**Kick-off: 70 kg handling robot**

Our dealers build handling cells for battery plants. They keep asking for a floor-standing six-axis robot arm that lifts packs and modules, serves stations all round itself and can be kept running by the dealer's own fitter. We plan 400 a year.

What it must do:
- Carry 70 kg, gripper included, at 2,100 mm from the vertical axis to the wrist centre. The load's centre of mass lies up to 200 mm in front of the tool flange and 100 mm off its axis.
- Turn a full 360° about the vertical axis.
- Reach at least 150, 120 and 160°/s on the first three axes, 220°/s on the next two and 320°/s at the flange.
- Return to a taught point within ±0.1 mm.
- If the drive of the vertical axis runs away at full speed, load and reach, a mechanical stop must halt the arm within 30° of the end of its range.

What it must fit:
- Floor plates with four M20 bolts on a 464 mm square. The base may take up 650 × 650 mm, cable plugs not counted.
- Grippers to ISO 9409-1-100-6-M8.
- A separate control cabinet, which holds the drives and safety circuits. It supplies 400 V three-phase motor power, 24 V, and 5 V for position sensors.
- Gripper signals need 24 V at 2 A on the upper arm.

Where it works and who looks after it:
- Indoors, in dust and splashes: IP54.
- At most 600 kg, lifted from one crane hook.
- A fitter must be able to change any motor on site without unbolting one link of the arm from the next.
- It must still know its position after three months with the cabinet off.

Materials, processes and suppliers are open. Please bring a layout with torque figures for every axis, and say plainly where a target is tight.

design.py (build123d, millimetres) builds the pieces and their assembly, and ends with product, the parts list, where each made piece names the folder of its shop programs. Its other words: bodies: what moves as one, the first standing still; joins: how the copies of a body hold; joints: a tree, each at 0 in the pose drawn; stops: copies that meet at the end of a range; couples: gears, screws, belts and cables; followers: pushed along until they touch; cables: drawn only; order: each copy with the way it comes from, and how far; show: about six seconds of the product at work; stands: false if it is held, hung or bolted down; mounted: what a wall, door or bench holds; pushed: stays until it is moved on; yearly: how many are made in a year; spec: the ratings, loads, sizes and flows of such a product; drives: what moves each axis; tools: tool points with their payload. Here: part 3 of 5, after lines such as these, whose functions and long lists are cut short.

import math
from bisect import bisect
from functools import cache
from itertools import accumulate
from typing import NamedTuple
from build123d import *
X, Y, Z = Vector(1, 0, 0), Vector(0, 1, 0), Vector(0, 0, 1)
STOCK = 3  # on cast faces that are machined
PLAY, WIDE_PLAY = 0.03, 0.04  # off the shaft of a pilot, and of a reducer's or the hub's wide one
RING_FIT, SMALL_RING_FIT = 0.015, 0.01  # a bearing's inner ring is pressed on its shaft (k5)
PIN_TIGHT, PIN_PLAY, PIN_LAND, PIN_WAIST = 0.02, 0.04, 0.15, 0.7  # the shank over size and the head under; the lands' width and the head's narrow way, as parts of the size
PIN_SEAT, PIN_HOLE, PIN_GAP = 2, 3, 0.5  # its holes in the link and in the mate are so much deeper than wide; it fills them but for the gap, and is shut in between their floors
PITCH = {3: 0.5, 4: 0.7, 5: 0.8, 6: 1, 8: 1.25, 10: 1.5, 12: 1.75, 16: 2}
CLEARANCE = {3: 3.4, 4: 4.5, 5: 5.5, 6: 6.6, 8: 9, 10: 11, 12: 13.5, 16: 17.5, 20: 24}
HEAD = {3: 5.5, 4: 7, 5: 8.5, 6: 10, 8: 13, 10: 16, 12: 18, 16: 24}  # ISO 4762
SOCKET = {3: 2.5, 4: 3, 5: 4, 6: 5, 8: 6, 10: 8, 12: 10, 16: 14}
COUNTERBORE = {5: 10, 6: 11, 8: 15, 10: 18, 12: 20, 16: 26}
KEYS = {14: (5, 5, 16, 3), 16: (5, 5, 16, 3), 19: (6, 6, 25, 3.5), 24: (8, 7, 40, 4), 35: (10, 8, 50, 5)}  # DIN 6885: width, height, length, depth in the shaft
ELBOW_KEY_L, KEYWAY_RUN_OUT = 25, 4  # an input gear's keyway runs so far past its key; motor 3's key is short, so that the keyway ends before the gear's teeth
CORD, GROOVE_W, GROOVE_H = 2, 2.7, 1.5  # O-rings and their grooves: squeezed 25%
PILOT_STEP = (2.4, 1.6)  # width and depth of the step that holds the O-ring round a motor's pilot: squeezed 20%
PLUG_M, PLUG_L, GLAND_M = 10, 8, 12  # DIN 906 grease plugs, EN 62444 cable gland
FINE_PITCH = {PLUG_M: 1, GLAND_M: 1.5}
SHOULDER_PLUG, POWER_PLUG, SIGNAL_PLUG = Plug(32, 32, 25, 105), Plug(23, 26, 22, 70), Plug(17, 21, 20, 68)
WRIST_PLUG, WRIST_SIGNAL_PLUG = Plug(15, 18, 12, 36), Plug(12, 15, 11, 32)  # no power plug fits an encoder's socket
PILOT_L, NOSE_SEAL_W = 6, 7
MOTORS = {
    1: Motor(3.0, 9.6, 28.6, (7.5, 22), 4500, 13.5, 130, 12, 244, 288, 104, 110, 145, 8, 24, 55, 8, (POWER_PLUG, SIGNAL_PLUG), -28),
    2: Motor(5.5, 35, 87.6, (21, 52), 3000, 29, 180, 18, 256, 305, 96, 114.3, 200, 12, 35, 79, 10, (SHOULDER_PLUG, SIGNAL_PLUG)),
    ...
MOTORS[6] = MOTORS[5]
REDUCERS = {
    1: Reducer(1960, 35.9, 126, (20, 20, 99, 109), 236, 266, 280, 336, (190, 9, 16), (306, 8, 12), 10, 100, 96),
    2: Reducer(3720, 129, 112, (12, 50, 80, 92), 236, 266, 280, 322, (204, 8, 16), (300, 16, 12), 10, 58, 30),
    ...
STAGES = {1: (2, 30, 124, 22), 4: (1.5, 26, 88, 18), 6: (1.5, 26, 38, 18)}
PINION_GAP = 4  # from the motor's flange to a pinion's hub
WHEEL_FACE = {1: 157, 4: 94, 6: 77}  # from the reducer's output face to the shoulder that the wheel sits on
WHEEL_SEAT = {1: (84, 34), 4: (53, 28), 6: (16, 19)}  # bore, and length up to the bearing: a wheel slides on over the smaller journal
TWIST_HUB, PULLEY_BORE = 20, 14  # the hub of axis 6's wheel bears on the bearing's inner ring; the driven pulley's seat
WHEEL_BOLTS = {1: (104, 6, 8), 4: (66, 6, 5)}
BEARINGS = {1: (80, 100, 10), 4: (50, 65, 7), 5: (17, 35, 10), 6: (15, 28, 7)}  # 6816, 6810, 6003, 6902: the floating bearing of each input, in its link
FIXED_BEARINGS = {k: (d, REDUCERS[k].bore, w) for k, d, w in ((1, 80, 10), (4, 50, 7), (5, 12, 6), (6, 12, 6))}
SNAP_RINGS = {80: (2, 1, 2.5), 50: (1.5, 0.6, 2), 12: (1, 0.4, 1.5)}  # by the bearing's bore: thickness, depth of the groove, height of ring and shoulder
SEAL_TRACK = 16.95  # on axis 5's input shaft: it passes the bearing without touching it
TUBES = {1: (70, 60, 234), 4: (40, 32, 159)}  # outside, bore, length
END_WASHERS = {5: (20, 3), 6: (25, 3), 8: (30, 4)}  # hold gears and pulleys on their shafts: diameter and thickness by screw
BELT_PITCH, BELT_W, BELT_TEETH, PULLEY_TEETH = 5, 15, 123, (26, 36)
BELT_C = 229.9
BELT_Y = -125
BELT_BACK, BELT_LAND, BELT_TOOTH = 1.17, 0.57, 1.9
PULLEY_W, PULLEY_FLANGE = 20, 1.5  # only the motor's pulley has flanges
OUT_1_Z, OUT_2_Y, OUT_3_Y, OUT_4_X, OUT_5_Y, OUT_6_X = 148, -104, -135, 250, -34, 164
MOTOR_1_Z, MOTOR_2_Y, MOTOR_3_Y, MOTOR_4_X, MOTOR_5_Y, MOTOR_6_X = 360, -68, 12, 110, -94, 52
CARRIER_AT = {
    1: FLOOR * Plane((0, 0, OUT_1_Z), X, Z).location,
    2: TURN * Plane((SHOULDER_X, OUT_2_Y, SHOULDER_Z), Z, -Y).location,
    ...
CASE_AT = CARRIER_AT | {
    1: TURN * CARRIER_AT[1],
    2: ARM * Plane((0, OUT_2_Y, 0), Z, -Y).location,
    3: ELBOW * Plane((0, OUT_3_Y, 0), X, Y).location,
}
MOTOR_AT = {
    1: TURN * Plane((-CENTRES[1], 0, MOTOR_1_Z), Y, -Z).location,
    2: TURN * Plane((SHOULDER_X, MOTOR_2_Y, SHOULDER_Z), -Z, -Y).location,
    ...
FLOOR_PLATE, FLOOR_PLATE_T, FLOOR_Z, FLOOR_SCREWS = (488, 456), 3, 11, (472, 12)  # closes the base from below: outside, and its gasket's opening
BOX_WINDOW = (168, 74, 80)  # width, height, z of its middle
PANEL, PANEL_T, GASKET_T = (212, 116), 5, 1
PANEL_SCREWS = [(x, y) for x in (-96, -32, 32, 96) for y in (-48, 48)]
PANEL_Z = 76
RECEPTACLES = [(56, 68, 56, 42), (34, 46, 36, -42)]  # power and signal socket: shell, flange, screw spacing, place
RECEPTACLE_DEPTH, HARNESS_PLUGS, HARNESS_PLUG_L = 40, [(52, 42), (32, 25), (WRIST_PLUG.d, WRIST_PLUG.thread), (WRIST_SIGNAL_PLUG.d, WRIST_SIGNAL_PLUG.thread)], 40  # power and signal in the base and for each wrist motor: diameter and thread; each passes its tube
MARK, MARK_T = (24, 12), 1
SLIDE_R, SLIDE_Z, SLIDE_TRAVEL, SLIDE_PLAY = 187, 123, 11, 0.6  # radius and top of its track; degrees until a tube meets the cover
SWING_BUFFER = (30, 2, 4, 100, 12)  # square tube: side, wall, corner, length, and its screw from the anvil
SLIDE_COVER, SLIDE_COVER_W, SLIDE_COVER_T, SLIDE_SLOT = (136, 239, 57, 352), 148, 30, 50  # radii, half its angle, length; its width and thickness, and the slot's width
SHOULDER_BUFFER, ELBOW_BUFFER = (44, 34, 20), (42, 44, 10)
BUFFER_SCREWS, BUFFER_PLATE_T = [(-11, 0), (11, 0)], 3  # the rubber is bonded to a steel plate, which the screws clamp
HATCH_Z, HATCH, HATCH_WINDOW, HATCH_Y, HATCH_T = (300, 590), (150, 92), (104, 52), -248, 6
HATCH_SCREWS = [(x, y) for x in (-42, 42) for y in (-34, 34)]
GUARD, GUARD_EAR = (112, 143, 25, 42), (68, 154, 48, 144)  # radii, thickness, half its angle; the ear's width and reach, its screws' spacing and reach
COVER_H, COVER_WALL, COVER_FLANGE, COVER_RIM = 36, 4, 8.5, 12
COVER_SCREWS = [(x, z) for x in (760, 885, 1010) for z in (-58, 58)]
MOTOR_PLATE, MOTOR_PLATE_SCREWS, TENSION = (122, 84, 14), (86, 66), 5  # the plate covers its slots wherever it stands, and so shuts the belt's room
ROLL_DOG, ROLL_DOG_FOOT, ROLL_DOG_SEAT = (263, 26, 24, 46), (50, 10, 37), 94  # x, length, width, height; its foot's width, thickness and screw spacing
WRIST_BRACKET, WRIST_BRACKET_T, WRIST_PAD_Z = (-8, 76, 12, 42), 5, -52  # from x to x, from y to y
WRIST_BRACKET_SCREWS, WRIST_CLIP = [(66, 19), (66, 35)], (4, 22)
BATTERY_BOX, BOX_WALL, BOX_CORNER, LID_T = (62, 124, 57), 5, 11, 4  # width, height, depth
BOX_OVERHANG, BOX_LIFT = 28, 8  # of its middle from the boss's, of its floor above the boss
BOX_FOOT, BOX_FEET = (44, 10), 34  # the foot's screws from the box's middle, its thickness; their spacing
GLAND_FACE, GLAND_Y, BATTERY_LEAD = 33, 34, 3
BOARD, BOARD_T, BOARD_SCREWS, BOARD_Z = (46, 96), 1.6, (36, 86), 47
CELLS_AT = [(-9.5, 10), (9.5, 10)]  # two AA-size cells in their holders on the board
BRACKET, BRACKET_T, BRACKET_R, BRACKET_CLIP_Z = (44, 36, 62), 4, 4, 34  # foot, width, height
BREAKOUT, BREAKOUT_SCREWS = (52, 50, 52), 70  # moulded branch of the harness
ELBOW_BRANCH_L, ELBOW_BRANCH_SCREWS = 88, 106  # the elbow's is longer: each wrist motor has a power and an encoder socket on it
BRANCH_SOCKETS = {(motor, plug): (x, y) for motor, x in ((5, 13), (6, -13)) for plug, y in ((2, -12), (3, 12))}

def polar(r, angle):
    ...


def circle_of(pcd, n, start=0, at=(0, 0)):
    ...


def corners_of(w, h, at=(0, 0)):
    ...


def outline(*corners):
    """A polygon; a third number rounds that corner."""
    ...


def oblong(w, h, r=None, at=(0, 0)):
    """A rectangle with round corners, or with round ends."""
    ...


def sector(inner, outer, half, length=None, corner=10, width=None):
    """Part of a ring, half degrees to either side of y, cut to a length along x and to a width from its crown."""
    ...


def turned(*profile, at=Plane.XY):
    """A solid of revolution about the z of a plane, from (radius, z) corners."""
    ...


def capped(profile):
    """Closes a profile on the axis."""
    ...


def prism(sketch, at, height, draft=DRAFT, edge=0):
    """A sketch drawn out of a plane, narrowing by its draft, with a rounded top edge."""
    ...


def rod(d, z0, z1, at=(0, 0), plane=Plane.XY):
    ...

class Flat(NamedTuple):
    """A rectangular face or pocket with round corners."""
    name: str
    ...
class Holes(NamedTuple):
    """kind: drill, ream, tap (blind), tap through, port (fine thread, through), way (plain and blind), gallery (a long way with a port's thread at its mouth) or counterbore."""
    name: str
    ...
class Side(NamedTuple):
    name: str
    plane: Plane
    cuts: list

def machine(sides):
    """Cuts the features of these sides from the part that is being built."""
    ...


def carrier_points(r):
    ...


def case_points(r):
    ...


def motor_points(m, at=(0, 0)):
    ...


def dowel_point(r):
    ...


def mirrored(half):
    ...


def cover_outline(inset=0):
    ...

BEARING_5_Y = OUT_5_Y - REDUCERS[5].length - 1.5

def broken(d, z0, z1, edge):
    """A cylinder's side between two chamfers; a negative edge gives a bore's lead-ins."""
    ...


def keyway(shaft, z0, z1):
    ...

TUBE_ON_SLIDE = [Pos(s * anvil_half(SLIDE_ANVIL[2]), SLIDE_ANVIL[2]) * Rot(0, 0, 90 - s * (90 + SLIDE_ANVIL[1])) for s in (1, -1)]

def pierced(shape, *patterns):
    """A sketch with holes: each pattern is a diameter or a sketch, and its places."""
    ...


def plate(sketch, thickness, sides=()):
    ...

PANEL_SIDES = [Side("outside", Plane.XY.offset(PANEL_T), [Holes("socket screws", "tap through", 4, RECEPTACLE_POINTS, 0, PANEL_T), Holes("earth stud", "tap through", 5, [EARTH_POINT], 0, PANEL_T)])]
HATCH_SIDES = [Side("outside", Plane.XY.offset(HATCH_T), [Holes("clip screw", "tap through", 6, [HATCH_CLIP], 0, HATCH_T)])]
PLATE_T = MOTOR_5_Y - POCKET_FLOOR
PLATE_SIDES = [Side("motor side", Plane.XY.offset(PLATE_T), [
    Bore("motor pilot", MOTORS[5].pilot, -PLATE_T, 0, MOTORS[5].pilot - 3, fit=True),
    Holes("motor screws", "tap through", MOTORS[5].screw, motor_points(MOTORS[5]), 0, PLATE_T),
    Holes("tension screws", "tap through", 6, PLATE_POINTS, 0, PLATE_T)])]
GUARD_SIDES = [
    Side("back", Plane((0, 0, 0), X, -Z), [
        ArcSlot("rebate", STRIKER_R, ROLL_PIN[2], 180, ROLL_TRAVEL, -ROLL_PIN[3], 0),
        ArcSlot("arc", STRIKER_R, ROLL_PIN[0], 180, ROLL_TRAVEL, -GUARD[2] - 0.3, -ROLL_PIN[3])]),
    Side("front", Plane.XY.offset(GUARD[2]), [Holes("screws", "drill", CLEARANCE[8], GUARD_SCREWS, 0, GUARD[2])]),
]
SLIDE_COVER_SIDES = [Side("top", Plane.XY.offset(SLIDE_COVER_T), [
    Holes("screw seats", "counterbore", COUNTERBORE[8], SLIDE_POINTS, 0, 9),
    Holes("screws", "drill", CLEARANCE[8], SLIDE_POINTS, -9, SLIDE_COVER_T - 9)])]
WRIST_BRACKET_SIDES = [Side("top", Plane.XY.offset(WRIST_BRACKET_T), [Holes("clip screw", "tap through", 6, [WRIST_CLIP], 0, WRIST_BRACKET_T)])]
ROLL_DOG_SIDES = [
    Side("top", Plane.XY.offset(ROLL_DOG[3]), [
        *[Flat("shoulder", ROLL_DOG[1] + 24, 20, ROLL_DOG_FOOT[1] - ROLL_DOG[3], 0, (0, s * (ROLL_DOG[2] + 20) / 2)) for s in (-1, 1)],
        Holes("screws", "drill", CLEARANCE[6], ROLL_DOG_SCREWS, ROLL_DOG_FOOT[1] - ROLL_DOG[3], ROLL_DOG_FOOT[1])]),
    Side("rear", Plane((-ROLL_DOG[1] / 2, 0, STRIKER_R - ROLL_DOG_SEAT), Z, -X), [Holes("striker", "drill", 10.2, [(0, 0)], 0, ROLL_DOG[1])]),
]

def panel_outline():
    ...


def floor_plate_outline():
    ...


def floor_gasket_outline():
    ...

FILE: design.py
def slide_cover_outline():
    """The slot's ends point at axis 1, so that a tube meets one with its inner wall first and starts to fold there."""
    tip = (Pos(0, SLIDE_R) * TUBE_ON_SLIDE[0] * Pos(SWING_BUFFER[3], -SWING_BUFFER[0] / 2)).position
    slot = sector(SLIDE_R - SLIDE_SLOT / 2, SLIDE_R + SLIDE_SLOT / 2, SLIDE_TRAVEL + math.degrees(math.atan2(tip.X, tip.Y)), corner=5)
    return pierced(sector(*SLIDE_COVER, width=SLIDE_COVER_W), (slot, [(0, 0)]))


def wrist_bracket_outline():
    x0, x1, y0, y1 = WRIST_BRACKET
    return pierced(oblong(x1 - x0, y1 - y0, 5, ((x0 + x1) / 2, (y0 + y1) / 2)), (CLEARANCE[5], WRIST_BRACKET_SCREWS))


def panel_gasket_outline():
    return pierced(oblong(*PANEL, 8), (CLEARANCE[5], PANEL_SCREWS), (oblong(*BOX_WINDOW[:2], 14), [(0, PANEL_Z - BOX_WINDOW[2])]))


def cover_gasket_outline():
    return pierced(cover_outline(), (CLEARANCE[5], COVER_SCREWS), (cover_outline(COVER_RIM + COVER_WALL), [(0, 0)]))


def hatch_outline():
    return pierced(oblong(HATCH[0] - 4, HATCH[1] - 4, 28), (CLEARANCE[5], HATCH_SCREWS))


def motor_plate_outline():
    return pierced(oblong(*MOTOR_PLATE), (MOTORS[5].pilot - 3, [(0, 0)]))


def guard_outline():
    (inner, outer, _, half), (width, reach, _, _) = GUARD, GUARD_EAR
    with BuildSketch() as sketch:
        Circle(outer)
        Rectangle(reach, width, align=(Align.MAX, Align.CENTER))
        Circle(inner, mode=Mode.SUBTRACT)
        Polygon((0, 0), polar(2 * outer, 180 - half), polar(2 * outer, 180 + half), align=None, mode=Mode.INTERSECT)
        fillet(sketch.vertices(), 4)
    return sketch.sketch


def make_connector_panel():
    return plate(panel_outline(), PANEL_T, PANEL_SIDES)


def make_panel_gasket():
    return plate(panel_gasket_outline(), GASKET_T)


def make_cover_gasket():
    return plate(cover_gasket_outline(), GASKET_T)


@cache
def make_arm_hatch():
    return plate(hatch_outline(), HATCH_T, HATCH_SIDES)


def make_motor_plate():
    return plate(motor_plate_outline(), PLATE_T, PLATE_SIDES)


def make_floor_plate():
    return plate(floor_plate_outline(), FLOOR_PLATE_T)


def make_floor_gasket():
    return plate(floor_gasket_outline(), GASKET_T)


def make_slide_cover():
    return plate(slide_cover_outline(), SLIDE_COVER_T, SLIDE_COVER_SIDES)


def make_wrist_bracket():
    return plate(wrist_bracket_outline(), WRIST_BRACKET_T, WRIST_BRACKET_SIDES)


def make_roll_guard():
    return plate(guard_outline(), GUARD[2], GUARD_SIDES)


def roll_dog_blank():
    return prism(outline(*corners_of(ROLL_DOG[1], ROLL_DOG_FOOT[0])), Plane.XY, ROLL_DOG[3], 0)


def make_roll_dog():
    with BuildPart() as dog:
        add(roll_dog_blank())
        machine(ROLL_DOG_SIDES)
    return dog.part


def end_washer_outline(m):
    with BuildSketch() as sketch:
        Circle(END_WASHERS[m][0] / 2)
        Circle(CLEARANCE[m] / 2, mode=Mode.SUBTRACT)
    return sketch.sketch


def make_end_washer_m5():
    return plate(end_washer_outline(5), END_WASHERS[5][1])


@cache
def make_end_washer_m6():
    return plate(end_washer_outline(6), END_WASHERS[6][1])


def make_end_washer_m8():
    return plate(end_washer_outline(8), END_WASHERS[8][1])


MARK_TICKS = [(-6, 4), (0, 8), (6, 4)]  # place, length


@cache
def make_zero_mark():
    with BuildPart() as mark:
        extrude(oblong(*MARK, 1.5), MARK_T)
        with BuildSketch(Plane.XY.offset(MARK_T)):
            for x, length in MARK_TICKS:
                with Locations((x, 0)):
                    Rectangle(0.2, length)
        extrude(amount=-0.3, mode=Mode.SUBTRACT)
    return mark.part


def buffer_plate_outline(w, h, _):
    return pierced(oblong(w, h, 5), (CLEARANCE[5], BUFFER_SCREWS))


@cache
def make_shoulder_buffer_plate():
    return plate(buffer_plate_outline(*SHOULDER_BUFFER), BUFFER_PLATE_T)


@cache
def make_elbow_buffer_plate():
    return plate(buffer_plate_outline(*ELBOW_BUFFER), BUFFER_PLATE_T)


def buffer(w, h, t):
    """The rubber, with wells down to its plate for the screws' heads."""
    with BuildPart() as pad:
        add(prism(oblong(w - 2, h - 2, 4), Plane.XY, t - BUFFER_PLATE_T, 1, edge=2))
        with Locations(*BUFFER_SCREWS):
            Hole(COUNTERBORE[6] / 2)
    return pad.part


@cache
def make_shoulder_buffer():
    return buffer(*SHOULDER_BUFFER)


@cache
def make_elbow_buffer():
    return buffer(*ELBOW_BUFFER)


@cache
def make_lead_bracket():
    foot, width, height = BRACKET
    x, t = foot / 2, BRACKET_T
    with BuildPart() as bracket:
        extrude(Plane.XZ * outline((-x, 0), (x, 0, BRACKET_R + t), (x, height), (x - t, height), (x - t, t, BRACKET_R), (-x, t)), width / 2, both=True)
        add([rod(CLEARANCE[6], -1, t + 1), rod(CLEARANCE[6], x - t - 1, x + 1, (0, BRACKET_CLIP_Z), Plane.YZ)], mode=Mode.SUBTRACT)
    return bracket.part


# ---------------------------------------------------------------- Battery box
# z = 0 is the rim that the lid closes on; y points up, and x toward axis 1.
LID_SCREWS = corners_of(BATTERY_BOX[0] - BOX_CORNER, BATTERY_BOX[1] - BOX_CORNER)
FOOT_Y, FOOT_Z = -BATTERY_BOX[1] / 2 - BOX_LIFT, 26
BOX_SIDES = [
    Side("rim", Plane((0, 0, 0), X, -Z), [
        Flat("joint face", 100, 150, 0, STOCK, (11, 5)),
        *[Flat("board seats", BOARD[0] + 3, 13, -BOARD_Z, STOCK + 1 - BOARD_Z, (0, s * BOARD_SCREWS[1] / 2), r=5) for s in (-1, 1)],
        Holes("lid screws", "tap", 4, LID_SCREWS, 0, 9),
        Holes("board screws", "tap", 3, corners_of(*BOARD_SCREWS), -BOARD_Z, 5.5)]),
    Side("sole", Plane((0, FOOT_Y, FOOT_Z), X, -Y), [
        Flat("sole", 64, 72, 0, STOCK + 1, (30, 0)),
        Holes("foot screws", "drill", CLEARANCE[6], [(BOX_FOOT[0], s * BOX_FEET / 2) for s in (-1, 1)], 0, BOX_FOOT[1] + STOCK)]),
    Side("gland side", Plane((GLAND_FACE, 0, FOOT_Z), Y, X), [
        Flat("gland face", 36, 72, 0, STOCK + 1, (GLAND_Y, 0)),
        Flat("foot's top", 20, 76, 2, 21, (FOOT_Y + BOX_FOOT[1] + 10, 0)),
        Holes("gland", "port", GLAND_M, [(GLAND_Y, 0)], 0, 9)]),
]


def box_mouth():
    """The corners of the gasket's opening, round the bosses for the lid's screws."""
    (a, b), (c, d) = ([size / 2 - inset for size in BATTERY_BOX[:2]] for inset in (BOX_WALL, BOX_CORNER))
    quarter = [(c, b, 2), (c, d, 3), (a, d, 2)]
    return mirrored([*[(-x, y, r) for x, y, r in quarter[::-1]], *quarter])

@cache
def box_room():
    floor = BATTERY_BOX[2] - BOX_WALL
    with BuildPart() as room:
        add(prism(oblong(*[size - 2 * BOX_WALL for size in BATTERY_BOX[:2]], 4), Plane.XY.offset(-STOCK), floor + STOCK, 1, edge=2))
        add([prism(oblong(2 * BOX_CORNER + 2, 2 * BOX_CORNER + 2, 4, p), Plane.XY.offset(floor), -floor - STOCK, 1) for p in corners_of(*BATTERY_BOX[:2])], mode=Mode.SUBTRACT)  # bosses for the lid's screws
        add([prism(oblong(20, 8, 3, (x * 4 / 3, y)), Plane.XY.offset(floor), BOARD_Z - 2 - floor) for x, y in corners_of(*BOARD_SCREWS)], mode=Mode.SUBTRACT)  # ledges for the board
    return room.part


@cache
def box_blank():
    parting = Plane.XY.offset(1 - STOCK)
    with BuildPart() as box:
        add(prism(oblong(*BATTERY_BOX[:2], 5), parting, BATTERY_BOX[2] + STOCK - 1, 1, edge=3))
        add(prism(oblong(47, 15.5, 3, (29.5, FOOT_Y + 4.75)), parting, 54, 1))  # foot
        add(prism(oblong(10, 24, 3, (GLAND_FACE - 2, GLAND_Y)), parting, 41, 1))  # gland boss
    return box.part


@cache
def box_casting():
    with BuildPart() as box:
        add(box_blank())
        add(box_room(), mode=Mode.SUBTRACT)
    return box.part


def make_battery_box():
    with BuildPart() as box:
        add(box_casting())
        machine(BOX_SIDES)
    return box.part


def lid_outline():
    return pierced(oblong(*BATTERY_BOX[:2], 5), (CLEARANCE[4], LID_SCREWS))


def make_battery_lid():
    return plate(lid_outline(), LID_T)


def make_lid_gasket():
    return plate(pierced(lid_outline(), (outline(*box_mouth()), [(0, 0)])), GASKET_T)


def make_battery_board():
    return plate(pierced(outline(*corners_of(*BOARD)), (3.2, corners_of(*BOARD_SCREWS)), (2.6, [(x + s * 6, y + s * 23.2) for x, y in CELLS_AT for s in (1, -1)])), BOARD_T)


# ---------------------------------------------------------------- Bought: motors, with their insides
def journal(m):
    return 5 * math.ceil((m.shaft + 3) / 5)


def nose_seal_d(m):
    return journal(m) + 15


NOSE_Z = PINION_GAP - 1  # the oil seal is flush with this floor in the pilot


def motor_stations(m):
    """z of the front bearing's back, the stator room's two ends, the rear bearing's back and the brake room's end."""
    width, rear = journal(m) / 2, -round(0.66 * m.body)
    return -6 - width, -9 - width, rear, rear - width, 4 - m.body


def sockets(m):
    """Where the plugs seat: x and z."""
    return [(m.frame / 2 + 6, -round(0.77 * m.body)), (m.cap / 2 + 8, -(m.body + m.length) / 2 + 4 * (m.frame < 130))]


def key_seat(shaft, z):
    """The plane of a keyseat's floor, centred at z."""
    return Plane((shaft / 2 - KEYS[shaft][3], 0, z), Z, X)


@cache
def parallel_key(shaft, length=None):
    width, height, seat, _ = KEYS[shaft]
    return prism(oblong(length or seat, width), Plane.XY, height, 0)


def key_z(m):
    return m.shaft_l - 3 - KEYS[m.shaft][2] / 2


def motor_key(k):
    """The middle and the length of a motor's key; a short one lies at the inner end of its seat."""
    seat = KEYS[MOTORS[k].shaft][2]
    length = ELBOW_KEY_L if k == 3 else seat
    return key_z(MOTORS[k]) - (seat - length) / 2, length


def motor_section(m, size):
    """A square with its corners fluted for the flange screws."""
    with BuildSketch() as sketch:
        Rectangle(size, size)
        chamfer(sketch.vertices(), 0.13 * size)
        with Locations(*motor_points(m)):
            Circle(HEAD[m.screw] / 2 + 2.5, mode=Mode.SUBTRACT)
    return sketch.sketch


@cache
def motor_case(m):
    bearing_back, front, rear, rear_back, brake_end = motor_stations(m)
    race, room, seal = journal(m), 0.44 * m.frame, nose_seal_d(m) / 2
    with BuildPart() as case:
        extrude(pierced(oblong(m.frame, m.frame, 0.08 * m.frame), (CLEARANCE[m.screw], motor_points(m))), -m.flange)
        extrude(motor_section(m, m.frame - 2), rear + 1)
        extrude(motor_section(m, m.frame - 5), rear - 1)  # seam before the brake housing
        extrude(Plane.XY.offset(rear - 1) * motor_section(m, m.frame - 2), -m.body - rear + 1)
        with BuildSketch(Plane.XY.offset(-m.flange - 8)):  # cooling grooves
            with PolarLocations(m.frame / 2, 4):
                with GridLocations(0, 0.16 * m.frame, 1, 4 * (m.frame > 100) or 2):
                    Rectangle(5, 0.03 * m.frame)
        extrude(amount=rear + m.flange + 16, mode=Mode.SUBTRACT)
        add(prism(oblong(m.cap, m.cap, m.cap / 2 - 0.5 if m.frame > 100 else 26), Plane.XY.offset(-m.body), m.body - m.length, 0, edge=5))  # encoder cap
        if m.frame > 100:
            add(prism(oblong(m.cap + 10, m.cap + 10, 0.38 * m.cap), Plane.XY.offset(-m.body), -4, 0))  # the cap's plinth and screws
            add([rod(7, -m.body - 8, -m.body, p) for p in circle_of(m.cap + 10, 4, 45)])
        r = (m.pilot - PLAY) / 2
        add(turned((0, 0), (r, 0), (r, PILOT_L - 0.5), (r - 0.5, PILOT_L), (m.shaft + 4, PILOT_L), (m.shaft + 4, NOSE_Z), (0, NOSE_Z)))
        for (x, z), plug in zip(sockets(m), m.plugs):
            add(rod(plug.d + 2, x - 13 + m.aside / 3, x, (m.aside, z), Plane.YZ))
            add(rod(plug.thread, x - 6, x, (m.aside, z), Plane.YZ), mode=Mode.SUBTRACT)
        add(turned(*capped([(seal, NOSE_Z), (seal, NOSE_Z - NOSE_SEAL_W), (race / 2 + 0.5, NOSE_Z - NOSE_SEAL_W), (race / 2 + 0.5, -6), (race, -6), (race, front), (room, front), (room, rear), (race, rear), (race, rear_back), (race / 2 + 2, rear_back), (race / 2 + 2, rear_back - 2),
                            (0.4 * m.frame, rear_back - 2), (0.4 * m.frame, brake_end), (8, brake_end), (8, -m.body), (m.cap / 2 - 6, -m.body), (m.cap / 2 - 6, 3 - m.length)])), mode=Mode.SUBTRACT)
    return case.part


@cache
def motor_stator(m):
    _, front, rear, _, _ = motor_stations(m)
    bore, turns = 0.26 * m.frame + 0.6, 0.12 * m.frame
    return turned((bore, front - turns), (bore + 3, front - turns), (bore + 3, front - 3, 3), (0.4 * m.frame, front - 3, 3), (0.4 * m.frame, front - turns), (0.44 * m.frame, front - turns),
                  (0.44 * m.frame, rear + turns), (0.4 * m.frame, rear + turns), (0.4 * m.frame, rear + 3, 3), (bore + 3, rear + 3, 3), (bore + 3, rear + turns), (bore, rear + turns))


@cache
def motor_rotor(m):
    """Shaft, magnet drum, brake disc and code disc."""
    _, front, rear, rear_back, brake_end = motor_stations(m)
    r, drum, turns, end = (journal(m) - PLAY) / 2, 0.26 * m.frame, 0.12 * m.frame, (m.shaft - 0.01) / 2
    with BuildPart() as rotor:
        add(turned(*capped([(end - 0.5, m.shaft_l), (end, m.shaft_l - 0.5), (end, PINION_GAP), (r, PINION_GAP), (r, front - turns), (drum, front - turns), (drum, rear + turns), (r, rear + turns),
                            (r, rear_back - 3), (0.34 * m.frame, rear_back - 3), (0.34 * m.frame, rear_back - 8), (7, rear_back - 8), (7, -m.body - 3), (0.25 * m.cap, -m.body - 3), (0.25 * m.cap, -m.body - 5)])))
        add(key_seat(m.shaft, key_z(m)) * parallel_key(m.shaft), mode=Mode.SUBTRACT)
        add(rod(m.end_screw, m.shaft_l - 2.5 * m.end_screw, m.shaft_l), mode=Mode.SUBTRACT)
    return rotor.part


@cache
def motor_bearing(m):
    r, width = journal(m) / 2, journal(m) / 2
    with BuildPart() as bearing:
        add(turned(*broken(4 * r, 0, width, 0.5), *broken(2 * r, 0, width, -0.5)[::-1]))
        add([turned((1.3 * r, z), (1.7 * r, z), (1.7 * r, z + 0.8), (1.3 * r, z + 0.8)) for z in (0, width - 0.8)], mode=Mode.SUBTRACT)  # shields
    return bearing.part


def motor_seal(m):
    """Keeps the reducer's grease from the winding and the brake. Drawn free: its lip is 1 smaller than the shaft."""
    return lip_seal(journal(m) - 1, nose_seal_d(m) + 0.3, NOSE_SEAL_W)


@cache
def motor_brake(m):
    """Coil body and armature; springs press them onto the rotor's disc when the 24 V is off."""
    _, _, _, rear_back, brake_end = motor_stations(m)
    return turned((12, brake_end), (0.4 * m.frame, brake_end), (0.4 * m.frame, rear_back - 3), (0.36 * m.frame, rear_back - 3), (0.36 * m.frame, rear_back - 8.3), (12, rear_back - 8.3))


@cache
def motor_encoder(m):
    """Read head and board of the multi-turn encoder."""
    r = m.cap / 2 - 10
    return turned((0, -m.body - 6), (r - 3, -m.body - 6), (r - 3, -m.body), (r, -m.body), (r, -m.body - 15), (0, -m.body - 15))


@cache
def angle_plug(plug):
    r = plug.d / 2
    with BuildPart() as part:
        add(turned(*capped([(plug.thread / 2, -5), (plug.thread / 2, 0), (r, 0), (r, 7), (r - 1.5, 7), (r - 1.5, plug.height + r - 1, 4)])))
        add(turned(*capped([(r - 2, 0), (r - 2, 0.3 * plug.length), (r, 0.3 * plug.length), (r, 0.6 * plug.length), (r - 1.5, 0.62 * plug.length), (r - 1.5, 0.85 * plug.length), (r - 4, plug.length)]),
                   at=Plane((0, 0, plug.height), Y, X)))
    return part.part


# ---------------------------------------------------------------- Bought: reducers, with their teeth and pins
def reducer_stations(r):
    """z of the seal's back, the near bearing, the two discs and the far bearing."""
    nose, *_, tail = r.case
    return [round(nose + f * (tail - nose), 1) for f in (0.1, 0.12, 0.32, 0.34, 0.55, 0.77, 0.79, 0.99)]


def crank_r(r):
    return round((r.out_d + r.sun) / 4 - 1)


def crank_points(r, start=0):
    return circle_of(2 * crank_r(r), 3, start)


def carrier_depth(r):
    return min(2 * r.out_bolts[2], reducer_stations(r)[2] - 1)


def tail_ring(r):
    """The O-ring on the case's pilot: its bore, and z."""
    return r.body_d - 2 * GROOVE_H, sum(r.case[2:]) / 2


def face_ring(r):
    """The O-ring on the carrier's face lies inside the screws, so that no grease reaches their holes."""
    pcd, _, m = r.out_bolts
    return pcd - 2 * m - 6


@cache
def reducer_case(k):
    r = REDUCERS[k]
    nose, front, back, tail = r.case
    _, _, near, _, _, _, far, _ = reducer_stations(r)
    body, flange, race, pins, (bore, z) = (r.body_d - WIDE_PLAY) / 2, r.flange_d / 2, r.race_d / 2, (r.race_d + r.out_d) / 4, tail_ring(r)
    with BuildPart() as case:
        add(turned((race, nose), *([(body, nose), (body, front)] if front > nose else []), *broken(2 * flange, front, back, 1), (body, back), (body, z - GROOVE_W / 2), (bore / 2, z - GROOVE_W / 2), (bore / 2, z + GROOVE_W / 2),
                   (body, z + GROOVE_W / 2), (body, tail - 0.5), (body - 0.5, tail), (race, tail), (race, far), (pins, far), (pins, near), (race, near)))
        m = r.case_bolts[2]
        add([rod(m if k == 2 else CLEARANCE[m], front, back, p) for p in case_points(r)], mode=Mode.SUBTRACT)
    return case.part


def snap_sizes(k):
    return SNAP_RINGS[FIXED_BEARINGS[k][0]]


def fixed_seat(k):
    """z of the fixed bearing's two faces: at its snap rings, and at its shoulders."""
    end = int(reducer_stations(REDUCERS[k])[2]) - 2
    return end - FIXED_BEARINGS[k][2], end


def bearing_hold(k, r, side):
    """From the snap ring's groove to the shoulder, on a seat of radius r; side is 1 on the shaft and -1 in the bore."""
    (start, end), (t, depth, height) = fixed_seat(k), snap_sizes(k)
    return [(r, start - t), (r - side * depth, start - t), (r - side * depth, start + 0.1), (r, start + 0.1), (r, end), (r + side * height, end)]


@cache
def snap_ring(k, in_bore):
    (d, od, _), (t, depth, height) = FIXED_BEARINGS[k], snap_sizes(k)
    inner, outer = (od / 2 - height, od / 2 + depth) if in_bore else (d / 2 - depth, d / 2 + height)
    with BuildPart() as ring:
        revolve(Plane.XZ * outline((inner, 0), (outer, 0), (outer, t), (inner, t)), Axis.Z, 340)
    return ring.part


@cache
def reducer_carrier(k):
    """Output flange and hold flange, joined by three posts."""
    r = REDUCERS[k]
    _, _, near, _, _, _, far, _ = reducer_stations(r)
    groove = (face_ring(r) + CORD) / 2
    bore = bearing_hold(k, r.bore / 2, -1)[::-1] if k in FIXED_BEARINGS else [(r.bore / 2, 2)]
    with BuildPart() as carrier:
        add(turned((r.bore / 2, 1), (r.bore / 2 + 1, 0), (groove - GROOVE_W / 2, 0), (groove - GROOVE_W / 2, GROOVE_H), (groove + GROOVE_W / 2, GROOVE_H), (groove + GROOVE_W / 2, 0),
                   *broken(r.out_d - WIDE_PLAY, 0, near, 0.5), (bore[0][0], near), *bore))
        add(turned((r.bore / 2, far), *broken(r.out_d - WIDE_PLAY, far, r.case[3], 0.5), (r.bore / 2, r.case[3])))
        add([rod(0.17 * r.out_d, near, far, p) for p in crank_points(r, 60)])
        add([rod(0.1 * r.out_d + PLAY, near - 4, r.length, p) for p in crank_points(r)], mode=Mode.SUBTRACT)
        add([rod(0.08 * r.out_d, far, r.case[3], p) for p in circle_of(r.bore, 3, 60)], mode=Mode.SUBTRACT)  # ways for the grease
        add([rod(r.out_bolts[2], 0, carrier_depth(r), p) for p in carrier_points(r)] + [rod(r.dowel, 0, r.dowel + PIN_HOLE, dowel_point(r))], mode=Mode.SUBTRACT)
    return carrier.part


@cache
def reducer_bearing(r):
    """One of the two angular-contact bearings that carry the joint."""
    _, start, end, *_ = reducer_stations(r)
    inner, outer, width = (r.out_d - WIDE_PLAY + PLAY) / 2, r.race_d / 2, end - start
    third = (outer - inner) / 3
    return turned((inner, 0), (inner + third, 0), (inner + third, 0.2 * width), (outer - third, 0.3 * width), (outer - third, 0), (outer, 0),
                  (outer, width), (outer - third, width), (outer - third, 0.8 * width), (inner + third, 0.7 * width), (inner + third, width), (inner, width))


@cache
def reducer_disc(r):
    """A cycloid disc, drawn at the root of its lobes."""
    _, _, _, start, end, *_ = reducer_stations(r)
    throw = round(r.out_d / 160, 1)
    with BuildSketch() as disc:
        with Locations((throw, 0)):
            Circle((r.race_d + r.out_d) / 4 - throw - 0.3)
    shape = pierced(disc.sketch, (r.bore + 2 * throw, [(0, 0)]), (0.17 * r.out_d + 2 * throw, crank_points(r, 60)), (0.1 * r.out_d + PLAY, crank_points(r)))
    return plate(shape, end - start - 0.2)


@cache
def reducer_crank(r):
    """A crankshaft with its planet gear."""
    planet, shaft = crank_r(r) - r.sun / 2 - 0.3, 0.05 * r.out_d
    return turned(*capped([(shaft, reducer_stations(r)[2] - 4), (shaft, r.case[3] + 0.5), (planet, r.case[3] + 0.5), (planet, r.length)]))


@cache
def lip_seal(d, od, w):
    """DIN 3760 A; the air side lies on z = 0."""
    r, h = d / 2, (od - d) / 2
    return turned(*[(r + a * h, b * w) for a, b in ((0.93, 0), (1, 0.1), (1, 0.9), (0.93, 1), (0.75, 1), (0.72, 0.3), (0.35, 0.3), (0.35, 0.95), (0.2, 0.95), (0, 0.72), (0.18, 0.3), (0.18, 0))])


def reducer_seal(r):
    """Drawn free: its lip is an eighth of its height smaller than the carrier."""
    return lip_seal(r.out_d - (r.race_d - r.out_d) / 8, r.race_d + 0.3, reducer_stations(r)[0] - r.case[0])


def input_start(k):
    """An input's journal in its fixed bearing, its stem, which runs clear of discs and hold flange, and its sun gear."""
    r, d = REDUCERS[k], FIXED_BEARINGS[k][0] + (RING_FIT if k in TUBES else SMALL_RING_FIT)
    hold, tip = bearing_hold(k, d / 2, 1), fixed_seat(k)[0] - 2.5 * snap_sizes(k)[0]
    return [*broken(d, tip, r.length, 0.4)[:2], *hold, (hold[-1][0], r.case[3]), (r.sun / 2, r.case[3]), (r.sun / 2, r.length)]


def shaft_step(d, z0, z1):
    """A seat from its shoulder to its lead-in."""
    return [(d / 2, z0), *broken(d, z0, z1, 0.4)[2:]]


@cache
def centre_gear(k):
    """The hollow input of reducers 1 and 4: it carries the wheel and runs round the cable tube."""
    r, face, (pcd, n, m), (seat, _, width) = REDUCERS[k], WHEEL_FACE[k], WHEEL_BOLTS[k], BEARINGS[k]
    flange, shoulder, bore = face - 1.5 * m - 1, face + WHEEL_SEAT[k][1], TUBES[k][0] / 2 + 2
    with BuildPart() as gear:
        add(turned(*input_start(k), (r.sun / 2, flange), (pcd / 2 + m, flange), (pcd / 2 + m, face), *shaft_step(WHEEL_SEAT[k][0] - PLAY, face, shoulder), *shaft_step(seat + RING_FIT, shoulder, shoulder + width),
                   (bore, shoulder + width), (bore, input_start(k)[0][1])))
        add([rod(m, flange, face, p) for p in circle_of(pcd, n)], mode=Mode.SUBTRACT)
    return gear.part


def input_seat(k):
    """Where the screw of a solid reducer's input gear bears, from the motor's flange."""
    return {2: 138, 3: 63}[k]


@cache
def input_gear(k):
    """The input of reducers 2 and 3, in the frame of the motor whose shaft it is keyed to."""
    m, r, seat, (key_middle, key_l) = MOTORS[k], REDUCERS[k], input_seat(k), motor_key(k)
    end = MOTOR_2_Y - OUT_2_Y + r.length if k == 2 else seat
    sleeve, hole, head = max(m.shaft / 2 + 7 * (k == 2), r.sun / 2), CLEARANCE[m.end_screw] / 2, HEAD[m.end_screw] / 2 + 1
    stem = [(sleeve, m.shaft_l + 6), (r.sun / 2, m.shaft_l + 12), (r.sun / 2, end), (head, end), (head, seat)] if k == 2 else [(sleeve, end)]
    with BuildPart() as gear:
        add(turned((m.shaft / 2, PINION_GAP), (sleeve, PINION_GAP), *stem, (hole, seat), (hole, m.shaft_l + 1), (m.shaft / 2, m.shaft_l + 1)))
        add(keyway(m.shaft, 0, key_middle + key_l / 2 + KEYWAY_RUN_OUT), mode=Mode.SUBTRACT)
    return gear.part


PULLEY_5_Z = OUT_5_Y - BELT_Y - PULLEY_W / 2 - 1  # the shoulder that the driven pulley sits on
INPUT_KEY_Z, INPUT_KEY_SEAT = {5: PULLEY_5_Z + 10, 6: WHEEL_FACE[6] + 9.5}, {5: PULLEY_BORE, 6: WHEEL_SEAT[6][0]}
INPUT_END = {5: PULLEY_5_Z + PULLEY_W, 6: WHEEL_FACE[6] + WHEEL_SEAT[6][1] + BEARINGS[6][2]}


@cache
def input_shaft(k):
    """The input of reducers 5 and 6. Each step is smaller than the one before; a cone of 20 degrees leads axis 5's seal onto its track."""
    r, (d, _, width) = REDUCERS[k], BEARINGS[k]
    if k == 5:
        start, cone = OUT_5_Y - BEARING_5_Y, 2.2
        steps = [(r.sun / 2, start), ((d + SMALL_RING_FIT) / 2, start), ((d + SMALL_RING_FIT) / 2, start + width), (SEAL_TRACK / 2, start + width + 0.5), (SEAL_TRACK / 2, PULLEY_5_Z - cone),
                 (SEAL_TRACK / 2 - cone * math.tan(math.radians(20)), PULLEY_5_Z), *shaft_step(PULLEY_BORE - 0.01, PULLEY_5_Z, INPUT_END[k])]
    else:
        steps = [(r.sun / 2, WHEEL_FACE[k]), *shaft_step(WHEEL_SEAT[k][0] - PLAY, WHEEL_FACE[k], INPUT_END[k] - width), *shaft_step(d + SMALL_RING_FIT, INPUT_END[k] - width, INPUT_END[k])]
    with BuildPart() as shaft:
        add(turned(*capped([*input_start(k), *steps])))
        add(key_seat(INPUT_KEY_SEAT[k], INPUT_KEY_Z[k]) * parallel_key(INPUT_KEY_SEAT[k]), mode=Mode.SUBTRACT)
        if k == 5:
            add(rod(5, INPUT_END[k] - 12, INPUT_END[k]), mode=Mode.SUBTRACT)
    return shaft.part


# ---------------------------------------------------------------- Bought: standard parts
def pitch_r(teeth):
    return teeth * BELT_PITCH / (2 * math.pi)


@cache
def pulley(teeth, shaft, hub_l, flanged):
    """HTD 5M; the hub's end lies on z = 0."""
    r, hub, flange = pitch_r(teeth) - BELT_LAND, shaft / 2 + 7, PULLEY_FLANGE * flanged
    with BuildPart() as part:
        add(turned((shaft / 2, 0), (hub, 0), (hub, hub_l), (r, hub_l), (r, hub_l + PULLEY_W), (shaft / 2, hub_l + PULLEY_W)))
        with BuildSketch(Plane.XY.offset(hub_l + flange)):
            with PolarLocations(r - 0.5, teeth):
                Circle(1.65)
        extrude(amount=PULLEY_W - 2 * flange, mode=Mode.SUBTRACT)
        if flanged:
            add([turned((hub, z), (r + 3, z), (r + 3, z + flange), (hub, z + flange)) for z in (hub_l, hub_l + PULLEY_W - flange)])
        add(keyway(shaft, -1, 100), mode=Mode.SUBTRACT)
    return part.part


def belt_point(s, out):
    """The point s along the belt's pitch line from the top of the motor's pulley, and out beyond it."""
    r1, r2 = map(pitch_r, PULLEY_TEETH)
    a = math.asin((r1 - r2) / BELT_C)
    run, wrap = BELT_C * math.cos(a), r2 * (math.pi - 2 * a)
    if s < run:
        return (r1 + out) * math.sin(a) + s * math.cos(a), (r1 + out) * math.cos(a) - s * math.sin(a)
    if s < run + wrap:
        t = math.pi / 2 - a - (s - run) / r2
        return BELT_C + (r2 + out) * math.cos(t), (r2 + out) * math.sin(t)
    if s < 2 * run + wrap:
        s -= run + wrap
        return BELT_C + (r2 + out) * math.sin(a) - s * math.cos(a), -(r2 + out) * math.cos(a) - s * math.sin(a)
    t = a - math.pi / 2 - (s - 2 * run - wrap) / r1
    return (r1 + out) * math.cos(t), (r1 + out) * math.sin(t)


def timing_belt():
    tooth = [(-1.5, 0), (-0.7, BELT_TOOTH), (0.7, BELT_TOOTH), (1.5, 0)]
    with BuildPart() as belt:
        with BuildSketch(Plane.XY.offset(-BELT_W / 2)):
            Polygon(*[belt_point(k * BELT_PITCH / 2, BELT_BACK) for k in range(2 * BELT_TEETH)], align=None)
            Polygon(*[belt_point((k + 0.5) * BELT_PITCH + u, -BELT_LAND - depth) for k in range(BELT_TEETH) for u, depth in tooth], align=None, mode=Mode.SUBTRACT)
        extrude(amount=BELT_W)
    return belt.part


@cache
def bearing_ring(d, od, w, outer):
    """A deep-groove ball bearing's inner ring, or its outer ring with the balls."""
    pitch, ball = (d + od) / 4, (od - d) / 4
    with BuildPart() as ring:
        add(turned(*broken(od if outer else 2 * pitch - 0.6 * ball, 0, w, 0.3), *broken(2 * pitch + 0.6 * ball if outer else d, 0, w, -0.3)[::-1]))
        with Locations((0, 0, w / 2)):
            Torus(pitch, ball * (0.48 if outer else 0.505), mode=Mode.SUBTRACT)
            if outer:
                with PolarLocations(pitch, int(3.2 * pitch / ball)):
                    Sphere(ball / 2)
    return ring.part


@cache
def o_ring(bore):
    with BuildPart() as ring:
        Torus((bore + CORD) / 2, CORD / 2)
    return ring.part


@cache
def cap_screw(m, length):
    """ISO 4762."""
    with BuildPart() as screw:
        add(turned(*capped([(m / 2 - 0.4, -length), (m / 2, 0.4 - length), (m / 2, 0), (HEAD[m] / 2, 0), (HEAD[m] / 2, 0.9 * m), (0.44 * HEAD[m], m)])))
        with BuildSketch(Plane.XY.offset(m)):
            RegularPolygon(SOCKET[m] / 2, 6, major_radius=False)
        extrude(amount=-0.55 * m, mode=Mode.SUBTRACT)
    return screw.part


@cache
def button_screw():
    """ISO 7380 M5x10."""
    with BuildPart() as screw:
        add(turned(*capped([(1.9, -10), (2.5, -9.4), (2.5, 0), (4.75, 0), (4.75, 0.4), (4.3, 1.1), (1.9, 2.75)])))
        with BuildSketch(Plane.XY.offset(2.75)):
            RegularPolygon(1.5, 6, major_radius=False)
        extrude(amount=-2.1, mode=Mode.SUBTRACT)
    return screw.part


@cache
def lock_nut(m):
    """ISO 7040."""
    flats, body, height = {5: (8, 4.7, 6.2), 6: (10, 5.2, 7), 10: (16, 8.4, 11.4)}[m]
    with BuildPart() as nut:
        with BuildSketch():
            RegularPolygon(flats / 2, 6, major_radius=False)
        extrude(amount=body)
        add(turned(*capped([(0.47 * flats, body), (0.4 * flats, height)])))
        Hole(m / 2)
    return nut.part


WASHER_T = 1.6


@cache
def plain_washer(m):
    """ISO 7089."""
    return turned((m / 2 + 0.2, 0), (m, 0), (m, WASHER_T), (m / 2 + 0.2, WASHER_T))


@cache
def diamond_pin(d):
    """The round shank lies under z = 0; the head is ground away to two lands, which look along y."""
    shank, head, land, waist = d + PIN_TIGHT, d - PIN_PLAY, PIN_LAND * d / 2, PIN_WAIST * d / 2
    height = d + PIN_HOLE - PIN_GAP
    with BuildPart() as pin:
        add(turned(*capped([(head / 2, 0), *broken(head, 0, height, 0.1 * d)[2:]])))
        extrude(outline((waist, 0), (land, d / 2), (-land, d / 2), (-waist, 0), (-land, -d / 2), (land, -d / 2)), height, mode=Mode.INTERSECT)
        add(turned(*capped([*broken(shank, -d - PIN_SEAT, 0, 0.1 * d)[:2], (shank / 2, 0)])))
    return pin.part


@cache
def grease_plug():
    with BuildPart() as plug:
        add(turned(*capped(broken(PLUG_M, -PLUG_L, 0, 0.5))))
        with BuildSketch():
            RegularPolygon(2.5, 6, major_radius=False)
        extrude(amount=-4, mode=Mode.SUBTRACT)
    return plug.part


CLIP_LEG = 2


def clip_centre(d):
    """The bundle's axis from a P-clip's screw."""
    return -d / 2 - 8, 0, d / 2 + 3


@cache
def p_clip(d):
    """Rubber-lined, band 15 wide; the screw stands at the origin and the bundle runs along y."""
    x, _, z = clip_centre(d)
    with BuildPart() as clip:
        with BuildSketch(Plane.XZ.offset(-7.5)):
            with Locations((x, z)):
                Circle(z)
            with Locations((x, 0)):
                Rectangle(7.5 - x, CLIP_LEG, align=(Align.MIN, Align.MIN))
            with Locations((x, z)):
                Circle(d / 2, mode=Mode.SUBTRACT)
        extrude(amount=15)
        add(rod(CLEARANCE[6], -1, CLIP_LEG + 1), mode=Mode.SUBTRACT)
    return clip.part


BREAKOUT_EAR = 6


PLUG_THREAD_L = 8


@cache
def breakout(elbow):
    """The elbow's has the sockets for the wrist's leads."""
    (w, h, t), spacing = BREAKOUT, ELBOW_BRANCH_SCREWS if elbow else BREAKOUT_SCREWS
    with BuildPart() as block:
        extrude(pierced(oblong(spacing + 16, 18), (CLEARANCE[6], circle_of(spacing, 2))), BREAKOUT_EAR)
        add(prism(oblong(ELBOW_BRANCH_L if elbow else w, h, 6), Plane.XY, t, 0, edge=4))
        if elbow:
            add([rod(HARNESS_PLUGS[plug][1], t - PLUG_THREAD_L - 1, t, p) for (_, plug), p in BRANCH_SOCKETS.items()], mode=Mode.SUBTRACT)
    return block.part


@cache
def receptacle(which):
    """Flanged socket for a cable from the cabinet; the flange lies on z = 0, and its back takes the harness's plug."""
    d, flange, spacing, _ = RECEPTACLES[which]
    with BuildPart() as socket:
        extrude(pierced(oblong(flange, flange, 4), (CLEARANCE[4], corners_of(spacing, spacing))), 3)
        add(rod(d, -RECEPTACLE_DEPTH, 6))
        add([turned((d / 2 - 5, -12), (d / 2 - 3, -12), (d / 2 - 3, 6), (d / 2 - 5, 6)), *[rod(d / 16, -4, 6, p) for p in circle_of(0.55 * d, 12) + circle_of(0.28 * d, 6)]], mode=Mode.SUBTRACT)
        add(rod(HARNESS_PLUGS[which][1], -RECEPTACLE_DEPTH, PLUG_THREAD_L + 1 - RECEPTACLE_DEPTH), mode=Mode.SUBTRACT)
    return socket.part


@cache
def harness_plug(which):
    """Straight and keyed, with a screwed coupling that bears on z = 0."""
    d, thread = HARNESS_PLUGS[which]
    return turned(*capped([(thread / 2, -PLUG_THREAD_L), (thread / 2, 0), (d / 2, 0), (d / 2, 14), (d / 2 - 1, 14), (d / 2 - 1, HARNESS_PLUG_L, 1)]))


@cache
def user_socket():
    """The cable socket at the elbow for the gripper's signals."""
    return turned(*capped([(12.5, -22), (12.5, 60), (9, 64), (9, 92, 2)]))


def cable_gland():
    """M12 x 1.5, with its sealing ring tightened on the lead; its thread points to -z."""
    with BuildPart() as gland:
        add(turned(*capped([(GLAND_M / 2, -8), (GLAND_M / 2, 5.5), (8.35, 5.5), (8.35, 16), (6, 22)])))
        with BuildSketch():
            RegularPolygon(7.5, 6, major_radius=False)
        extrude(amount=3.5)
        Hole(3.25)
        add(turned((BATTERY_LEAD / 2, 12), (3.25, 12), (3.25, 18), (BATTERY_LEAD / 2, 18)))
    return gland.part


LUG_T, LUG_END = 1.7, (18.25, 0, 2.75)


@cache
def earth_lug():
    """Crimped ring terminal for 6 mm2 and M5; the wire leaves along x."""
    end, _, r = LUG_END
    with BuildPart() as lug:
        extrude(pierced(oblong(17, 9.5, at=(3.75, 0)), (5.3, [(0, 0)])), LUG_T)
        add(rod(2 * r, end - 8, end, (0, r + 0.05), Plane.YZ))
        add(rod(3.8, end - 7, end, (0, r + 0.05), Plane.YZ), mode=Mode.SUBTRACT)
    return lug.part


# ---------------------------------------------------------------- Where each copy sits, and the order of assembly
AXES = {1: "Swing", 2: "Shoulder", 3: "Elbow", 4: "Roll", 5: "Bend", 6: "Twist"}
PINIONS = {1: "Swing pinion", 4: "Roll pinion", 6: "Wrist pinion"}
LINKS = ["base", "turntable", "lower arm", "elbow", "forearm", "wrist", "flange"]
MOTOR_ON = {1: "turntable", 2: "turntable", 3: "elbow", 4: "elbow", 5: "forearm", 6: "wrist"}
CASE_ON = {1: "turntable", 2: "lower arm", 3: "elbow", 4: "elbow", 5: "forearm", 6: "wrist"}
CARRIER_ON = {1: "base", 2: "turntable", 3: "lower arm", 4: "forearm", 5: "wrist", 6: "flange"}
MOTOR_SCREW_L = {1: 25, 2: 35, 3: 25, 4: 20, 5: 18, 6: 20}
PLUG_ANGLES = {1: (0, 0), 2: (180, 180), 3: (40, 40), 4: (180, 180), 5: (0, 15), 6: (150, 150)}
REDUCER_GRAMS = {  # case, carrier, bearing, disc, crank, seal, input
    1: (20000, 19000, 1200, 4900, 680, 130, 2400),
    2: (8800, 18000, 1100, 5100, 1400, 110, 910),
    3: (3600, 10000, 420, 2100, 520, 42, 270),
    4: (4700, 4700, 350, 1400, 190, 35, 760),
    5: (1200, 2100, 120, 590, 170, 13, 140),
    6: (1100, 1400, 92, 410, 120, 9, 160),
}
FLIP = Rot(180, 0, 0)
AT, BODIES, BOUGHT, JOINS, ORDER = {}, {body: [] for body in LINKS}, {}, [], []


def places(name):
    return [at for copy, at in AT.items() if copy.rsplit("-", 1)[0] == name]


def copies(name, body, *spots, **bought):
    """Names the next copies of a piece, and notes where they sit and what they move with."""
    first = len(places(name)) + 1
    names = [f"{name}-{first + i}" for i in range(len(spots))]
    AT.update(zip(names, spots))
    BODIES.setdefault(body, []).extend(names)
    if bought:
        BOUGHT[name] = bought
    return names


def point(frame, x=0, y=0, z=0):
    return [round(v, 3) for v in (frame * Pos(x, y, z)).position]


def heading(frame, way=Z):
    return [round(v, 6) for v in ((frame * Pos(way)).position - frame.position).normalized()]


def put(names, frame, travel):
    """A step: the copies come in along the frame's z, from so far out."""
    return {"put": names, "from": heading(frame, Z * travel), "travel": abs(travel)}


def group(name, *steps):
    ORDER.append({"group": name, "steps": list(steps)})
    return ["@" + name]


def holes(frame, sides, name, above=0):
    """The mouths of a piece's holes of that name."""
    return [frame * side.plane.location * Pos(*p, cut.top + above) for side in sides for cut in side.cuts if cut.name == name and isinstance(cut, Holes) for p in cut.points]


def screws(m, length, body, spots, travel=None, painted=False):
    """Class 12.9, torqued, with thread locker, which also seals the threads that go through a wall."""
    name = f"{'Painted screw' if painted else 'Screw'} M{m}x{length}"
    return put(copies(name, body, *spots, bought=f"ISO4762 M{m}x{length}", **{"finish": YELLOW} if painted else {}), spots[0], travel or length + 10)


def thread(m, start, end, male=False, pitch=None):
    return {"male": male, "d": m, "pitch": pitch or PITCH[m], "from": [round(v, 3) for v in start], "to": [round(v, 3) for v in end]}


def tapped(m, points, z0, z1):
    return [thread(m, (*p, z0), (*p, z1)) for p in points]


def ring(bore, body, at, travel):
    return put(copies(f"O-ring {bore:g}", body, at, bought=f"ORING {bore:g}x{CORD}"), at, travel)


def pin(d, body, seat, at):
    """It is pressed home into the bare link, with a slotted punch that sets its lands; x runs along the radius."""
    names = copies(f"Diamond pin {d}", body, at, bought=f"diamond locating pin {d} x {2 * d + PIN_SEAT + PIN_HOLE - PIN_GAP}, straight, hardened and ground steel, shank p6, head e7", material="bearing steel 100Cr6", finish="steel")
    JOINS.append([*names, seat, "press"])
    return put(names, at, 30)


def carrier_pin(k, seat):
    return pin(REDUCERS[k].dowel, CARRIER_ON[k], seat, CARRIER_AT[k] * Pos(*dowel_point(REDUCERS[k])))


def key(shaft, body, frame, z, length=None):
    width, height, seat, _ = KEYS[shaft]
    at, length = frame * key_seat(shaft, z).location, length or seat
    return put(copies(f"Key {width}x{length}", body, at, bought=f"parallel key DIN6885 A {width} x {height} x {length}, steel C45", material="steel C45", finish="steel"), at, 20)


def end_screw(m, length, body, at):
    return put(copies(f"End washer M{m}", body, at), at, 20), screws(m, length, body, [at * Pos(0, 0, END_WASHERS[m][1])])


def plugs(body, spots, travel=30):
    return put(copies("Grease plug", body, *spots, bought="taper screw plug DIN906 M10x1, steel, hexagon socket 5", material="steel C45", finish=YELLOW,
                      threads=[thread(PLUG_M, (0, 0, 0), (0, 0, -PLUG_L), True, FINE_PITCH[PLUG_M])]), spots[0], travel)


def loose_clip(d, body, at):
    return copies(f"P-clip {d}", body, at, bought=f"cable clamp for a bundle of {d}, rubber-lined steel band, M6", material="steel DC01", finish="dark grey plastic")


def clip(d, body, at, length):
    return put(loose_clip(d, body, at), at, 30), screws(6, length, body, [at * Pos(0, 0, CLIP_LEG)])


def galleries(body, frame, sides):
    return [plugs(body, [at]) for at in holes(frame, sides, "grease gallery", -0.5)]


def glued_mark(body, seat, at):
    """A plate is glued on at calibration, with its middle tick under what points at it."""
    names = copies("Zero mark", body, at)
    JOINS.append([*names, seat, "glue"])
    return put(names, at, 20)


def facing(frame, other):
    """The frame, turned about its z until x points at the other's axis."""
    p = (frame.inverse() * other).position
    return frame * Rot(0, 0, math.degrees(math.atan2(p.Y, p.X)))


# A pinion's tooth stands in a gap of its wheel, and the belt's teeth lie in the pulleys' grooves.
BELT_SLANT = math.degrees(math.asin((pitch_r(PULLEY_TEETH[0]) - pitch_r(PULLEY_TEETH[1])) / BELT_C))
BELT_RUN = BELT_C * math.cos(math.radians(BELT_SLANT)) / BELT_PITCH
ROTOR_AT = MOTOR_AT | {k: facing(MOTOR_AT[k], CASE_AT[k]) for k in STAGES} | {5: MOTOR_AT[5] * Rot(0, 0, 90 - BELT_SLANT + 180 / PULLEY_TEETH[0])}
INPUT_AT = {k: facing(CASE_AT[k], MOTOR_AT[k]) * Rot(0, 0, 180 / STAGES[k][2]) for k in STAGES} | {5: CASE_AT[5] * Rot(0, 0, 90 - BELT_SLANT + (BELT_RUN - 0.5) * 360 / PULLEY_TEETH[1])}
PLUG_AT = {k: [MOTOR_AT[k] * Plane((x, m.aside, z), (0, *polar(1, angle)), X).location for (x, z), angle in zip(sockets(m), PLUG_ANGLES[k])] for k, m in MOTORS.items()}
YELLOW, BLACK = "#f2a917 paint", "black paint"


def motor_name(k):
    return f"{AXES[k] if k < 5 else 'Wrist'} motor"

def motor(k):
    """The steps that make a motor ready: the O-ring on its pilot, where that shuts a grease room, and the key in its shaft."""
    m, at, body, rotor, name = MOTORS[k], MOTOR_AT[k], MOTOR_ON[k], f"rotor {k}", motor_name(k)
    front, _, _, rear, _ = motor_stations(m)
    sold = (f"AC servo motor {m.frame} frame, 400 V {m.kw} kW, {m.torque} N m at {m.amps[0]} A, {m.top_rpm} rpm at most, "
            "with oil seal, thermal protector, 24 V holding brake and 20-bit multi-turn encoder")
    part = lambda what, on, spots, share, material, finish, **more: copies(f"{name} {what}", on, *spots, bought=sold, material=material, finish=finish, grams=round(m.kg * 1000 * share), **more)
    unit = [
        *part("case", body, [at], 0.28, "aluminium 6063-T6", BLACK, threads=[thread(p.thread, (x, m.aside, z), (x - 6, m.aside, z), pitch=1) for (x, z), p in zip(sockets(m), m.plugs)]),
        *part("stator", body, [at], 0.35, "electrical steel M400-50A", "copper"),
        *part("rotor", rotor, [ROTOR_AT[k]], 0.22, "steel C45", "steel", threads=tapped(m.end_screw, [(0, 0)], m.shaft_l, m.shaft_l - 2.5 * m.end_screw)),
        *part("bearing", body, [at * Pos(0, 0, z) for z in (front, rear)], 0.01, "bearing steel 100Cr6", "steel"),
        *part("seal", body, [at * Pos(0, 0, NOSE_Z - NOSE_SEAL_W)], 0.001, "rubber NBR", "black rubber"),
        *part("brake", body, [at], 0.12, "mild steel S235", "zinc steel"),
        *part("encoder", body, [at], 0.01, "FR4", "green plastic")]
    seal = [ring(round(m.pilot), body, at * Pos(0, 0, PILOT_STEP[1] / 2), m.shaft_l + 10)] if k != 5 else []
    return {"put": unit}, *seal, key(m.shaft, rotor, ROTOR_AT[k], *motor_key(k))


def motor_screws(k):
    m = MOTORS[k]
    return screws(m.screw, MOTOR_SCREW_L[k], MOTOR_ON[k], [MOTOR_AT[k] * Pos(*p, -m.flange) * FLIP for p in motor_points(m)], m.length + 20)


def motor_plugs(k):
    ratings = {SHOULDER_PLUG: ("Shoulder plug", "6 poles, 630 V 60 A", 290), POWER_PLUG: ("Power plug", "6 poles, 630 V 35 A", 150), SIGNAL_PLUG: ("Encoder plug", "12 poles, 160 V 7 A", 90),
               WRIST_PLUG: ("Wrist plug", POLES[2], 25), WRIST_SIGNAL_PLUG: ("Wrist encoder plug", POLES[3], 15)}
    return [put(copies(ratings[plug][0], MOTOR_ON[k], seat, bought=f"keyed angle plug M{plug.thread}, {ratings[plug][1]}, IP67", material="zinc" if k < 4 else "PA6", finish="nickel" if k < 4 else "black plastic",
                       grams=ratings[plug][2], threads=[thread(plug.thread, (0, 0, 0), (0, 0, -5), True, 1)]), seat, 20) for plug, seat in zip(MOTORS[k].plugs, PLUG_AT[k])]


def geared_motor(k):
    """A motor with its pinion, ready to go in."""
    m, rotor = MOTORS[k], f"rotor {k}"
    return group(f"motor {k}", *motor(k), put(copies(PINIONS[k], rotor, ROTOR_AT[k]), ROTOR_AT[k], m.shaft_l + 5), *end_screw(m.end_screw, {8: 20, 6: 16}[m.end_screw], rotor, ROTOR_AT[k] * Pos(0, 0, m.shaft_l + 1)))


def reducer_part(k, what, body, spots, finish="steel", material="bearing steel 100Cr6", **more):
    r = REDUCERS[k]
    grams = dict(zip(("case", "carrier", "bearing", "disc", "crank", "seal"), REDUCER_GRAMS[k])) | dict.fromkeys(("centre gear", "input gear", "input shaft"), REDUCER_GRAMS[k][-1])
    sold = f"{'hollow ' * (k in TUBES)}two-stage cycloidal reducer, {r.torque} N m, ratio {r.ratio}, with main bearings{', input bearing' * (k in FIXED_BEARINGS)} and seal"
    return copies(f"{AXES[k]} reducer {what}", body, *spots, bought=sold, material=material, finish=finish, **{"grams": grams[what]} if what in grams else {}, **more)


def reducer(k):
    """The steps that make a reducer ready, with its O-rings."""
    r, case, carrier, inner, outer = REDUCERS[k], CASE_AT[k], CARRIER_AT[k], CARRIER_ON[k], CASE_ON[k]
    _, near, _, first, second, _, _, far = reducer_stations(r)
    unit = [
        *reducer_part(k, "case", outer, [case], YELLOW if k in (1, 4, 5, 6) else "blackened steel", "ductile iron", threads=tapped(r.case_bolts[2], case_points(r), *r.case[2:0:-1]) * (k == 2)),
        *reducer_part(k, "carrier", inner, [carrier], "blackened steel", "steel C45", threads=tapped(r.out_bolts[2], carrier_points(r), 0, carrier_depth(r))),
        *reducer_part(k, "bearing", outer, [case * Pos(0, 0, near), case * Pos(0, 0, far) * FLIP]),
        *reducer_part(k, "disc", inner, [carrier * Pos(0, 0, first), carrier * Pos(0, 0, 2 * second - first) * FLIP]),
        *[copy for i, p in enumerate(crank_points(r)) for copy in reducer_part(k, "crank", "crank 2" if (k, i) == (2, 0) else inner, [carrier * Pos(*p)])],
        *reducer_part(k, "seal", outer, [case * Pos(0, 0, r.case[0])], "black rubber", "rubber NBR")]
    if k in WHEEL_BOLTS:
        pcd, n, m = WHEEL_BOLTS[k]
        unit += reducer_part(k, "centre gear", f"input {k}", [INPUT_AT[k]], threads=tapped(m, circle_of(pcd, n), WHEEL_FACE[k], WHEEL_FACE[k] - 1.5 * m - 1))
    elif k in INPUT_END:
        unit += reducer_part(k, "input shaft", f"input {k}", [INPUT_AT[k]], threads=tapped(5, [(0, 0)], INPUT_END[k], INPUT_END[k] - 12) * (k == 5))
    if k in FIXED_BEARINGS:
        start = fixed_seat(k)[0]
        for which, body, at in (("outer", inner, carrier), ("inner", f"input {k}", INPUT_AT[k])):
            unit += reducer_part(k, f"input bearing {which} ring", body, [at * Pos(0, 0, start)])
            unit += reducer_part(k, f"{which} snap ring", body, [at * Pos(0, 0, start - snap_sizes(k)[0])], "blackened steel", "spring steel")
    bore, z = tail_ring(r)
    return {"put": unit}, ring(bore, outer, case * Pos(0, 0, z), 120), ring(face_ring(r), inner, carrier * Pos(0, 0, GROOVE_H / 2), -20)
